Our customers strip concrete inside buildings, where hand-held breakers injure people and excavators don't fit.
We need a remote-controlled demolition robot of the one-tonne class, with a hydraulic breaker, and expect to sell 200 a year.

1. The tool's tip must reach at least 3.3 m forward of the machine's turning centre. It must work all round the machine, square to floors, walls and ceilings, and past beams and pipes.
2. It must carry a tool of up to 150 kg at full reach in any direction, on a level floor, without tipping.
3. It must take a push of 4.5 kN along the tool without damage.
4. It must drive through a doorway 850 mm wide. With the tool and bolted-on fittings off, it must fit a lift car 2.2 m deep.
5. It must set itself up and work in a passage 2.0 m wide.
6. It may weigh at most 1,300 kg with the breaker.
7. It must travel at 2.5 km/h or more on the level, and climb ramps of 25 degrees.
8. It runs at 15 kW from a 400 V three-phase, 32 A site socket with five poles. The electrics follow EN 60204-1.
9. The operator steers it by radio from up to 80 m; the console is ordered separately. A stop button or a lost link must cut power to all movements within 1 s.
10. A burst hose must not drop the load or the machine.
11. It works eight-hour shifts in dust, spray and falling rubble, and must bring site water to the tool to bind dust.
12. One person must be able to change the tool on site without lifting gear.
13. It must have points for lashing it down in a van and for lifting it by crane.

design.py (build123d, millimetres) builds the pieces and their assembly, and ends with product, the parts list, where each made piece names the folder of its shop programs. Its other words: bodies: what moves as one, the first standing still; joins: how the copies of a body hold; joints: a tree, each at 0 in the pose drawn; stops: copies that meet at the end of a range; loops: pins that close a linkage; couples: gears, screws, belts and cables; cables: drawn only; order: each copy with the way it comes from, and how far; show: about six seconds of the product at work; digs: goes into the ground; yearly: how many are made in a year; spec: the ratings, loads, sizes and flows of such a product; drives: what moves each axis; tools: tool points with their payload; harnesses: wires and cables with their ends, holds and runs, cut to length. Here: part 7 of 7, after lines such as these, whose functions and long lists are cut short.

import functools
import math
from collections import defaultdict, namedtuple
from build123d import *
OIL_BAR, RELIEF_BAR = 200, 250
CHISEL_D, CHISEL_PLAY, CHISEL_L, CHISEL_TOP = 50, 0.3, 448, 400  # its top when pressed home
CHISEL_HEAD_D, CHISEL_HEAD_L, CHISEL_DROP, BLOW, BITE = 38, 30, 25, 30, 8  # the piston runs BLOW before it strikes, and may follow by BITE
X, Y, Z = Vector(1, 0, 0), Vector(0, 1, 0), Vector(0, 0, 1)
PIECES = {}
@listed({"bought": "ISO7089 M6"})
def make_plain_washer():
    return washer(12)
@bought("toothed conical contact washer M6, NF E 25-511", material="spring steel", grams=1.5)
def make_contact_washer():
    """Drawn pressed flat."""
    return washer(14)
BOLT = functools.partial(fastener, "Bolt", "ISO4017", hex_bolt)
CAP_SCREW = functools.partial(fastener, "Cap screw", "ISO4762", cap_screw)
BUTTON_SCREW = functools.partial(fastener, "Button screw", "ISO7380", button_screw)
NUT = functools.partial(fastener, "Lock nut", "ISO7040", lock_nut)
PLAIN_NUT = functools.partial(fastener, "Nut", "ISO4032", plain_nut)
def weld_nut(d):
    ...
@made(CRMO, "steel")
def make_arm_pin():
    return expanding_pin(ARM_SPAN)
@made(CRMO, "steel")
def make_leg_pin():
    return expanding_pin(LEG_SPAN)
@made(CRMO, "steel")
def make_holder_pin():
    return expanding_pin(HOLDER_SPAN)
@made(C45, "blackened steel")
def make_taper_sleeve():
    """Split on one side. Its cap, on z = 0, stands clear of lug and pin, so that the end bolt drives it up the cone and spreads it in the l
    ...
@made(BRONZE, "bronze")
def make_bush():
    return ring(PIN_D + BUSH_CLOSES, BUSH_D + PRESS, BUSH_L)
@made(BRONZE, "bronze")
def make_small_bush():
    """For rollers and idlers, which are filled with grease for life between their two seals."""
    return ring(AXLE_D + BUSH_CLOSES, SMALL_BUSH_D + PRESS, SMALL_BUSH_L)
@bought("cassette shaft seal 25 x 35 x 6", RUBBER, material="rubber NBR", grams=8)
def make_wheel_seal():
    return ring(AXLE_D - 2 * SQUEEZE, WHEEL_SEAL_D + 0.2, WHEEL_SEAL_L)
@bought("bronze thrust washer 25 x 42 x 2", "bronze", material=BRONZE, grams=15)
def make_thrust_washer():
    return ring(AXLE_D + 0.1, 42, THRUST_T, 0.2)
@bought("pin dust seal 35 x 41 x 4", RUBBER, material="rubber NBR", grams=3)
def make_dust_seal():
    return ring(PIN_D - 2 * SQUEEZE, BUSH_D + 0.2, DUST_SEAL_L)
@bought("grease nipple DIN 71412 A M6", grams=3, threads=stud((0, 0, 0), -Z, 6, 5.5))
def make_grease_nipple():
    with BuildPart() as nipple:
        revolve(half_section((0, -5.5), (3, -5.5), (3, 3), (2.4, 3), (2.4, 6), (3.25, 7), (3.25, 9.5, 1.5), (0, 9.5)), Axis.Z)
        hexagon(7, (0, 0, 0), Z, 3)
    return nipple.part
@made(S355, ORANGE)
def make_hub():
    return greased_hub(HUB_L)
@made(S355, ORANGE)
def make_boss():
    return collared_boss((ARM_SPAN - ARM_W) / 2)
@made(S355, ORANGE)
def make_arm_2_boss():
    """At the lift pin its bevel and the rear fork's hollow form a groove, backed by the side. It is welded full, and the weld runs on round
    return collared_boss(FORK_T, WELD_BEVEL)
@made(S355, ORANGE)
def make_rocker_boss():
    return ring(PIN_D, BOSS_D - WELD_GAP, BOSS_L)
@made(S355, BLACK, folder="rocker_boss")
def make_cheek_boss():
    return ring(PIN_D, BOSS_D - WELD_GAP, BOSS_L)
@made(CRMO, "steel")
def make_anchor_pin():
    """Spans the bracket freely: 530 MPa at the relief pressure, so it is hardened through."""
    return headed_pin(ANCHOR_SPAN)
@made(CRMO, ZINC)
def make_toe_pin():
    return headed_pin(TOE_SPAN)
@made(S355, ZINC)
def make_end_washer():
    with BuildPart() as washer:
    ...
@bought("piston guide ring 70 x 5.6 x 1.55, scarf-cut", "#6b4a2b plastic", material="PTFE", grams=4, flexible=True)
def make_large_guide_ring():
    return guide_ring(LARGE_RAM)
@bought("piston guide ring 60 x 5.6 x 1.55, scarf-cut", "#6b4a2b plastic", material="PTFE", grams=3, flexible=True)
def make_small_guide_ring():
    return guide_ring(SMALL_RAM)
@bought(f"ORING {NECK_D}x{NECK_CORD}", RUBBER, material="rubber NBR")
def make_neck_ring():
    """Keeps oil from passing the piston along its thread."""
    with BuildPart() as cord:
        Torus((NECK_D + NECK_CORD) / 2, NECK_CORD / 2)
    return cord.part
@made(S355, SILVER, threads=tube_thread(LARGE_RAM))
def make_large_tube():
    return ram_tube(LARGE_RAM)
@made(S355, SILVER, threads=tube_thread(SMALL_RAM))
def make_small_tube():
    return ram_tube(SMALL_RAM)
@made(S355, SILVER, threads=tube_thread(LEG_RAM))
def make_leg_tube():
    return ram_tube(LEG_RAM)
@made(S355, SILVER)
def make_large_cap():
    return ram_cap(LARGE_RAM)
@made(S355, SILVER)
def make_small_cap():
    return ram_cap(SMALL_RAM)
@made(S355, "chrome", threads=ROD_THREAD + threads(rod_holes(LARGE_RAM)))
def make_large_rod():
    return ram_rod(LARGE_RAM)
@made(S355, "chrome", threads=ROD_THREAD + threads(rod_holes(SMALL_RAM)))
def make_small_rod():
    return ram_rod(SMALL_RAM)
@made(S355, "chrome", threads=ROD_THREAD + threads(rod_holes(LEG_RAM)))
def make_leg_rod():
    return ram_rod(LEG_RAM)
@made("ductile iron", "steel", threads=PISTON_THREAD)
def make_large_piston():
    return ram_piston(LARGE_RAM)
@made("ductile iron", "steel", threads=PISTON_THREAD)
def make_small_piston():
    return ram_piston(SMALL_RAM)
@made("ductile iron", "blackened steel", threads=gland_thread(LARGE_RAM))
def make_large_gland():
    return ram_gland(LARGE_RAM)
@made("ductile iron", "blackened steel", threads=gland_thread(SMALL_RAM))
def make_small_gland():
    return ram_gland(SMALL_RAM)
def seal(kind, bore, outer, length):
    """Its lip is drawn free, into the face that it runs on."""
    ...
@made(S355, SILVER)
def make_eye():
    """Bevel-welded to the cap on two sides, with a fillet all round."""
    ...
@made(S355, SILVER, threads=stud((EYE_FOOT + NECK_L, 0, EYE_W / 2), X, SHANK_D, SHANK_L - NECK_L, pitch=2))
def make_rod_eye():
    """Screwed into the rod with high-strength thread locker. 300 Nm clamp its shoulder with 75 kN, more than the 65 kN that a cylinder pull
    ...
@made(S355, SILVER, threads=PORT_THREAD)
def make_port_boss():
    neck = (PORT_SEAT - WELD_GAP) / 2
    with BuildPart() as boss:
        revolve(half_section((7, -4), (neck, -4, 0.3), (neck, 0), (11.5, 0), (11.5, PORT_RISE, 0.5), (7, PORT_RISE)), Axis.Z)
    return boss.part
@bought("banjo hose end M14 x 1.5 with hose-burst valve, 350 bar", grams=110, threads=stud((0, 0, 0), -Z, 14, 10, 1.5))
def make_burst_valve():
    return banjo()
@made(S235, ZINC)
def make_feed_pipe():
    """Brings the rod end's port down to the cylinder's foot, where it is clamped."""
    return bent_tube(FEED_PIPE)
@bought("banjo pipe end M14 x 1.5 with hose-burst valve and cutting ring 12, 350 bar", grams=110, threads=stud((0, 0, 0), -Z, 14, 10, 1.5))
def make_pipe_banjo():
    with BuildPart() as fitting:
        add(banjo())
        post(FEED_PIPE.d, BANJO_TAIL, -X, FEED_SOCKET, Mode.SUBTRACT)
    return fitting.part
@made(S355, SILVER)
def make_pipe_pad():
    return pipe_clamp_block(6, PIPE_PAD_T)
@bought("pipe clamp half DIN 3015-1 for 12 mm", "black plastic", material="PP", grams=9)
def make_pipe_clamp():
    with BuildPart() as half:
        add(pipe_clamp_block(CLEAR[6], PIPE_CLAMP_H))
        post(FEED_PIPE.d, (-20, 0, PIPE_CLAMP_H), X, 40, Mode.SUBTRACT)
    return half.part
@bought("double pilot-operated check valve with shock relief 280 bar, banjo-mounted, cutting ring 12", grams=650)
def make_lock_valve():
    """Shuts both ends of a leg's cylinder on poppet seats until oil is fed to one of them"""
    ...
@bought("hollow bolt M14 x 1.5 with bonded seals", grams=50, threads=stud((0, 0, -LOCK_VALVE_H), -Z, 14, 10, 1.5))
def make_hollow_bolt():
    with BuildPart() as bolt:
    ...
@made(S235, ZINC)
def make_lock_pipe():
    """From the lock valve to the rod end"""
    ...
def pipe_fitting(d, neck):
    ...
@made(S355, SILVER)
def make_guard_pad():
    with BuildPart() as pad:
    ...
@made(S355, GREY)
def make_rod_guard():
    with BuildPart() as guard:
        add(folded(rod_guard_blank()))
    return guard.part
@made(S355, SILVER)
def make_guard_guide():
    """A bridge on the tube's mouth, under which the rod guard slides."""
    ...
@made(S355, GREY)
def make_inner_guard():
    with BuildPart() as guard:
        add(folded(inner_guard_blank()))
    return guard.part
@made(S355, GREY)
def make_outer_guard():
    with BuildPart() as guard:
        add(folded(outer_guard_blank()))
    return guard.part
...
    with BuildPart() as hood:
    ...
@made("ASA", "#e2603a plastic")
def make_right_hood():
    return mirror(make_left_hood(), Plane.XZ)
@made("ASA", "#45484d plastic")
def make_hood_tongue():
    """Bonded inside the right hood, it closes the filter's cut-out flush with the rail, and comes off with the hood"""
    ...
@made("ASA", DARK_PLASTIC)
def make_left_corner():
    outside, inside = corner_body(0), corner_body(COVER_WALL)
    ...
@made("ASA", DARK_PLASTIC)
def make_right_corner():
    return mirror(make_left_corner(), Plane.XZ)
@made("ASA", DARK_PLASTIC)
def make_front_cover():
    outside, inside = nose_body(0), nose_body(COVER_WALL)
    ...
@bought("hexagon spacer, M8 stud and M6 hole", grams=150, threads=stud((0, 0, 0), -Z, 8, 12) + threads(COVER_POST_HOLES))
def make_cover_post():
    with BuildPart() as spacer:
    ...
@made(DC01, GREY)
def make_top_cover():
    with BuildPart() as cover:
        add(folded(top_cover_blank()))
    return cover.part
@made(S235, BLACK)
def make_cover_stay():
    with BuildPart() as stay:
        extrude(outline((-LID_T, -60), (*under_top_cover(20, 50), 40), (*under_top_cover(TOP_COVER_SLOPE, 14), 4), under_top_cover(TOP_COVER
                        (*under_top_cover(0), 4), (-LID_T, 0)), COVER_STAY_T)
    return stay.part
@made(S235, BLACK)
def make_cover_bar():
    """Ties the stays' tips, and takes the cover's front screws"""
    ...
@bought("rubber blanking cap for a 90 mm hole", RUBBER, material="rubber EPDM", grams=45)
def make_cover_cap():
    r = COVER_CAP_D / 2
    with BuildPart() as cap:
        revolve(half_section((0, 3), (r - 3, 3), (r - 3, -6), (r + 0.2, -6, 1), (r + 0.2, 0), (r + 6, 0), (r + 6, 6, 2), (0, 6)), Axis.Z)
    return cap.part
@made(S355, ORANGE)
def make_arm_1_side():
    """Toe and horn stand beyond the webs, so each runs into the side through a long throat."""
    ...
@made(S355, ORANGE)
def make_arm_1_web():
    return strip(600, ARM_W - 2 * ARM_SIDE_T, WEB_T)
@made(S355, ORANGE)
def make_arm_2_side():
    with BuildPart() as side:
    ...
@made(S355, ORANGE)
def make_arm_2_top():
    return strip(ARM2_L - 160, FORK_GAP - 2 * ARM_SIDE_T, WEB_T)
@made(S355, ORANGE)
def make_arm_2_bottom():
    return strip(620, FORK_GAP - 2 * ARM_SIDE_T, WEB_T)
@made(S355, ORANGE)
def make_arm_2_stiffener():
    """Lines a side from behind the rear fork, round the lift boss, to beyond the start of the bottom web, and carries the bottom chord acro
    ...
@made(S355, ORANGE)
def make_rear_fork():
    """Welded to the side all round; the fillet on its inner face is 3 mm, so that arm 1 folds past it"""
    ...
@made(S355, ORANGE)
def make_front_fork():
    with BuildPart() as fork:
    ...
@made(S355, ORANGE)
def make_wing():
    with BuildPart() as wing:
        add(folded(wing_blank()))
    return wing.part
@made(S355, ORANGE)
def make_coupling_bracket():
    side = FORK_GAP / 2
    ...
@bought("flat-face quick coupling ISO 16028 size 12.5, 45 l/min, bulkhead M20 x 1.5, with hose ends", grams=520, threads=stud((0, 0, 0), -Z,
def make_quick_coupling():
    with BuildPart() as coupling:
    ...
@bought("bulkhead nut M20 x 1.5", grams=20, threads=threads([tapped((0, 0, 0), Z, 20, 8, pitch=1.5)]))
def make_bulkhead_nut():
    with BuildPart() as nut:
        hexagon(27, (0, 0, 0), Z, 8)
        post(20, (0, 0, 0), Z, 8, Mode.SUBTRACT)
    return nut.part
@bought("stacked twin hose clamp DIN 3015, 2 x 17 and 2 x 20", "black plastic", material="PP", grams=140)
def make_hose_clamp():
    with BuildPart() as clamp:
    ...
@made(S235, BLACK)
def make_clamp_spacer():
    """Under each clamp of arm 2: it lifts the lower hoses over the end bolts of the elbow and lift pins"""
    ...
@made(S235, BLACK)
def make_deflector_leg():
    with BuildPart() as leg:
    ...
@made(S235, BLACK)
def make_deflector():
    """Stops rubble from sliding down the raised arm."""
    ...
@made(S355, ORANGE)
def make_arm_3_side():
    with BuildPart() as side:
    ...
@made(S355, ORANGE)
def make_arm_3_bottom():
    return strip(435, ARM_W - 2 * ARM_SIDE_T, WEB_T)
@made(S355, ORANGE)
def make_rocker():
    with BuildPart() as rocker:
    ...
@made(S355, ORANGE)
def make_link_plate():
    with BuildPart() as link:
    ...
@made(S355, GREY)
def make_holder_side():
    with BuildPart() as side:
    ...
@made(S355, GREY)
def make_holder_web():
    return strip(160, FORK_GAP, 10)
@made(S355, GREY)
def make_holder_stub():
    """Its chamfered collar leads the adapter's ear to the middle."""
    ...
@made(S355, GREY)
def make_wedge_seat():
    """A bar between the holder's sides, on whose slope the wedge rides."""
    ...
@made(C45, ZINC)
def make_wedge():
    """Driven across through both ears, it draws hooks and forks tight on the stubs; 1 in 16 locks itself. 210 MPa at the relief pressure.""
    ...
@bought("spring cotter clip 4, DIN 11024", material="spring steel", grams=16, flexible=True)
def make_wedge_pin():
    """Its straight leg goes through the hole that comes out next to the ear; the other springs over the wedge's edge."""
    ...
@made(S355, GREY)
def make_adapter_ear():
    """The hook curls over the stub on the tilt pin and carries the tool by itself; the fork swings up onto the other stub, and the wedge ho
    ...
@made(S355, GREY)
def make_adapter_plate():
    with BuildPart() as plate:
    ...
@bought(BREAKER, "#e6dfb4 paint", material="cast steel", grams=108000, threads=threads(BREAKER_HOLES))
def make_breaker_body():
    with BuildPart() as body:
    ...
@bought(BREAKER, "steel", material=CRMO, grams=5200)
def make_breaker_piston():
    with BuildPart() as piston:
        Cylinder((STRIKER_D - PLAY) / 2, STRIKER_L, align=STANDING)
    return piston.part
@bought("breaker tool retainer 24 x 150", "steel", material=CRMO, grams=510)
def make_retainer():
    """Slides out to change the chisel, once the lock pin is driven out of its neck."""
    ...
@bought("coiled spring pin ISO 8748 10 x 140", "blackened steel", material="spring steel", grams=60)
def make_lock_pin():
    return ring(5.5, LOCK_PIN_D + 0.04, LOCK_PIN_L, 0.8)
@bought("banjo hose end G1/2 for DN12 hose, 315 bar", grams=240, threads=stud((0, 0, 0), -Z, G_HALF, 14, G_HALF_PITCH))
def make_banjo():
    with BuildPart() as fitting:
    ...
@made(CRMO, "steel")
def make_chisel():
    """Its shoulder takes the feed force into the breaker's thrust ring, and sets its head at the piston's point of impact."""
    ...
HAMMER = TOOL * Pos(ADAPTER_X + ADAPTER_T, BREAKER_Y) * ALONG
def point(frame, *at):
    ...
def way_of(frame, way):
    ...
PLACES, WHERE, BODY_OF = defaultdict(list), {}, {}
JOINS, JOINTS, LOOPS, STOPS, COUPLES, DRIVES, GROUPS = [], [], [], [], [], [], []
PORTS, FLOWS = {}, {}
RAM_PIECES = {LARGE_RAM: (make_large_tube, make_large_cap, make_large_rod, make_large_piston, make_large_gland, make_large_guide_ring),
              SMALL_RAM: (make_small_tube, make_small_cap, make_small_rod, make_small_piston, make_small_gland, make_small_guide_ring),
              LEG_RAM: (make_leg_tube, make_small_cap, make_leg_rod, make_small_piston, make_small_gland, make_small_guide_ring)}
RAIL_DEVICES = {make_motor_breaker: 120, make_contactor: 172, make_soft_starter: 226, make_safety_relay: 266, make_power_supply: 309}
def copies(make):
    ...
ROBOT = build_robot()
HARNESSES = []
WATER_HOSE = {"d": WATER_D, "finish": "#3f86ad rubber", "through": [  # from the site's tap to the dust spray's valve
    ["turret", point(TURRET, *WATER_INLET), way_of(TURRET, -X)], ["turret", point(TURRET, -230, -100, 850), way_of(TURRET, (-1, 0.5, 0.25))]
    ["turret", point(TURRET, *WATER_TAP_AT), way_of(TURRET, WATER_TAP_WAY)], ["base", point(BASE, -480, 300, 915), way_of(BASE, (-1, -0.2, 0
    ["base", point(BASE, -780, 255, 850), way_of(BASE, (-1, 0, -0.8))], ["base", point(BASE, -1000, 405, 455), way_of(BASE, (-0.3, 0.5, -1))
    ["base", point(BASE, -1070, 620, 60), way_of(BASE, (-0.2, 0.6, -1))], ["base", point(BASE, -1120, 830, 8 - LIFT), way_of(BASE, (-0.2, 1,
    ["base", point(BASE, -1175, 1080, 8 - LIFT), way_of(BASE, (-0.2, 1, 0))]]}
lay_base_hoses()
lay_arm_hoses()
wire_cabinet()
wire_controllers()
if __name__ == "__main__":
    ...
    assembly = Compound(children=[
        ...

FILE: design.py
        *copies(CAP_SCREW(8, 100)),  # Cap screw M8x100
        *copies(NUT(10)),  # Lock nut M10
        *copies(NUT(6)),  # Lock nut M6
        *copies(NUT(8)),  # Lock nut M8
        *copies(PLAIN_NUT(6)),  # Nut M6
        *copies(pipe_fitting(16, 0)),  # Pipe fitting 16
        *copies(pipe_fitting(16, LONG_NECK)),  # Long pipe fitting 16
        *copies(pipe_fitting(18, 0)),  # Pipe fitting 18
        *copies(pipe_fitting(18, LONG_NECK)),  # Long pipe fitting 18
        *copies(pipe_fitting(6, 0)),  # Pipe fitting 6
        *copies(pipe_fitting(6, LONG_NECK)),  # Long pipe fitting 6
        *copies(seal("Gland ring", 55.2, 60, 4)),  # Gland ring 60
        *copies(seal("Gland ring", 65.2, 70, 4)),  # Gland ring 70
        *copies(seal("Piston seal", 52, 60, 10)),  # Piston seal 60
        *copies(seal("Piston seal", 62, 70, 10)),  # Piston seal 70
        *copies(seal("Rod seal", 35, 43, 8)),  # Rod seal 43
        *copies(seal("Rod seal", 40, 48, 8)),  # Rod seal 48
        *copies(seal("Wiper", 35, 43, 5)),  # Wiper 43
        *copies(seal("Wiper", 40, 48, 5)),  # Wiper 48
        *copies(sealed_plug(10)),  # Sealed plug 10
        *copies(sealed_plug(12)),  # Sealed plug 12
        *copies(sealed_plug(16)),  # Sealed plug 16
        *copies(sealed_plug(6)),  # Sealed plug 6
        *copies(sealed_plug(8)),  # Sealed plug 8
        *copies(weld_nut(4)),  # Weld nut M4
        *copies(weld_nut(6)),  # Weld nut M6
        *copies(weld_nut(8)),  # Weld nut M8
    ])

product = {
    "name": "Remote-controlled demolition robot",
    "yearly": 200,
    "pieces": {make.title: PIECES[make.title] for make in PLACES},
    "bodies": {body: [copy for copy in BODY_OF if BODY_OF[copy] == body] for body in BODY_OF.values()},
    "joins": JOINS,  # the welds are MAG, fillets where no bevel is drawn; weld nuts are projection-welded
    "joints": JOINTS,
    "loops": LOOPS,
    "stops": STOPS,
    "couples": COUPLES,
    "drives": DRIVES,
    "tools": [{"on": "Chisel-1", "at": point(WHERE["Chisel-1"], 0, 0, CHISEL_L), "payload_kg": 10}],
    "digs": ["Chisel-1"],
    "harnesses": HARNESSES,
    "cables": [WATER_HOSE],
    "order": GROUPS + ROBOT.steps,
    "show": [
        {"move": {"arm 2 stroke": 130, "arm 3 stroke": 70, "tilt stroke": -50}, "seconds": 1},
        {"move": {"slew": 60, "arm 1 stroke": 150, "arm 2 stroke": 190, "arm 3 stroke": 150, "tilt stroke": -120,
                  "left track": -240, "right track": -240, "rear left leg stroke": -120}, "seconds": 1.6},
        {"move": {"slew": 0, "arm 1 stroke": 0, "arm 2 stroke": 50, "arm 3 stroke": 0, "tilt stroke": 0, "rear left leg stroke": 0}, "seconds": 1.6},
        {"move": {"arm 2 stroke": 0}, "seconds": 0.5},
        {"move": {"arm 2 stroke": -2.4, "chisel": -CHISEL_DROP}, "seconds": 0.3},
        *({"move": {"blow": piston, "chisel": max(piston, 0) - CHISEL_DROP}, "seconds": 0.1} for piston in (-BLOW, 0, BITE, 0) * 3)],
    "spec": {"grams": 967000 + 140000, "volts": 400, "watts": 15000,  # robot and breaker
             "loads": [{"on": "Chisel-1", "newtons": 4500, "way": way_of(HAMMER, -Z), "at": point(WHERE["Chisel-1"], 0, 0, CHISEL_L)},  # feed force that lifts the near legs
                       *({"in": f"{size} tube-1", "bar": RELIEF_BAR} for size in ("Large", "Small", "Leg"))],
             "flows": [flow for name in ("arm 2", "arm 3") for flow in FLOWS[name]]},
}
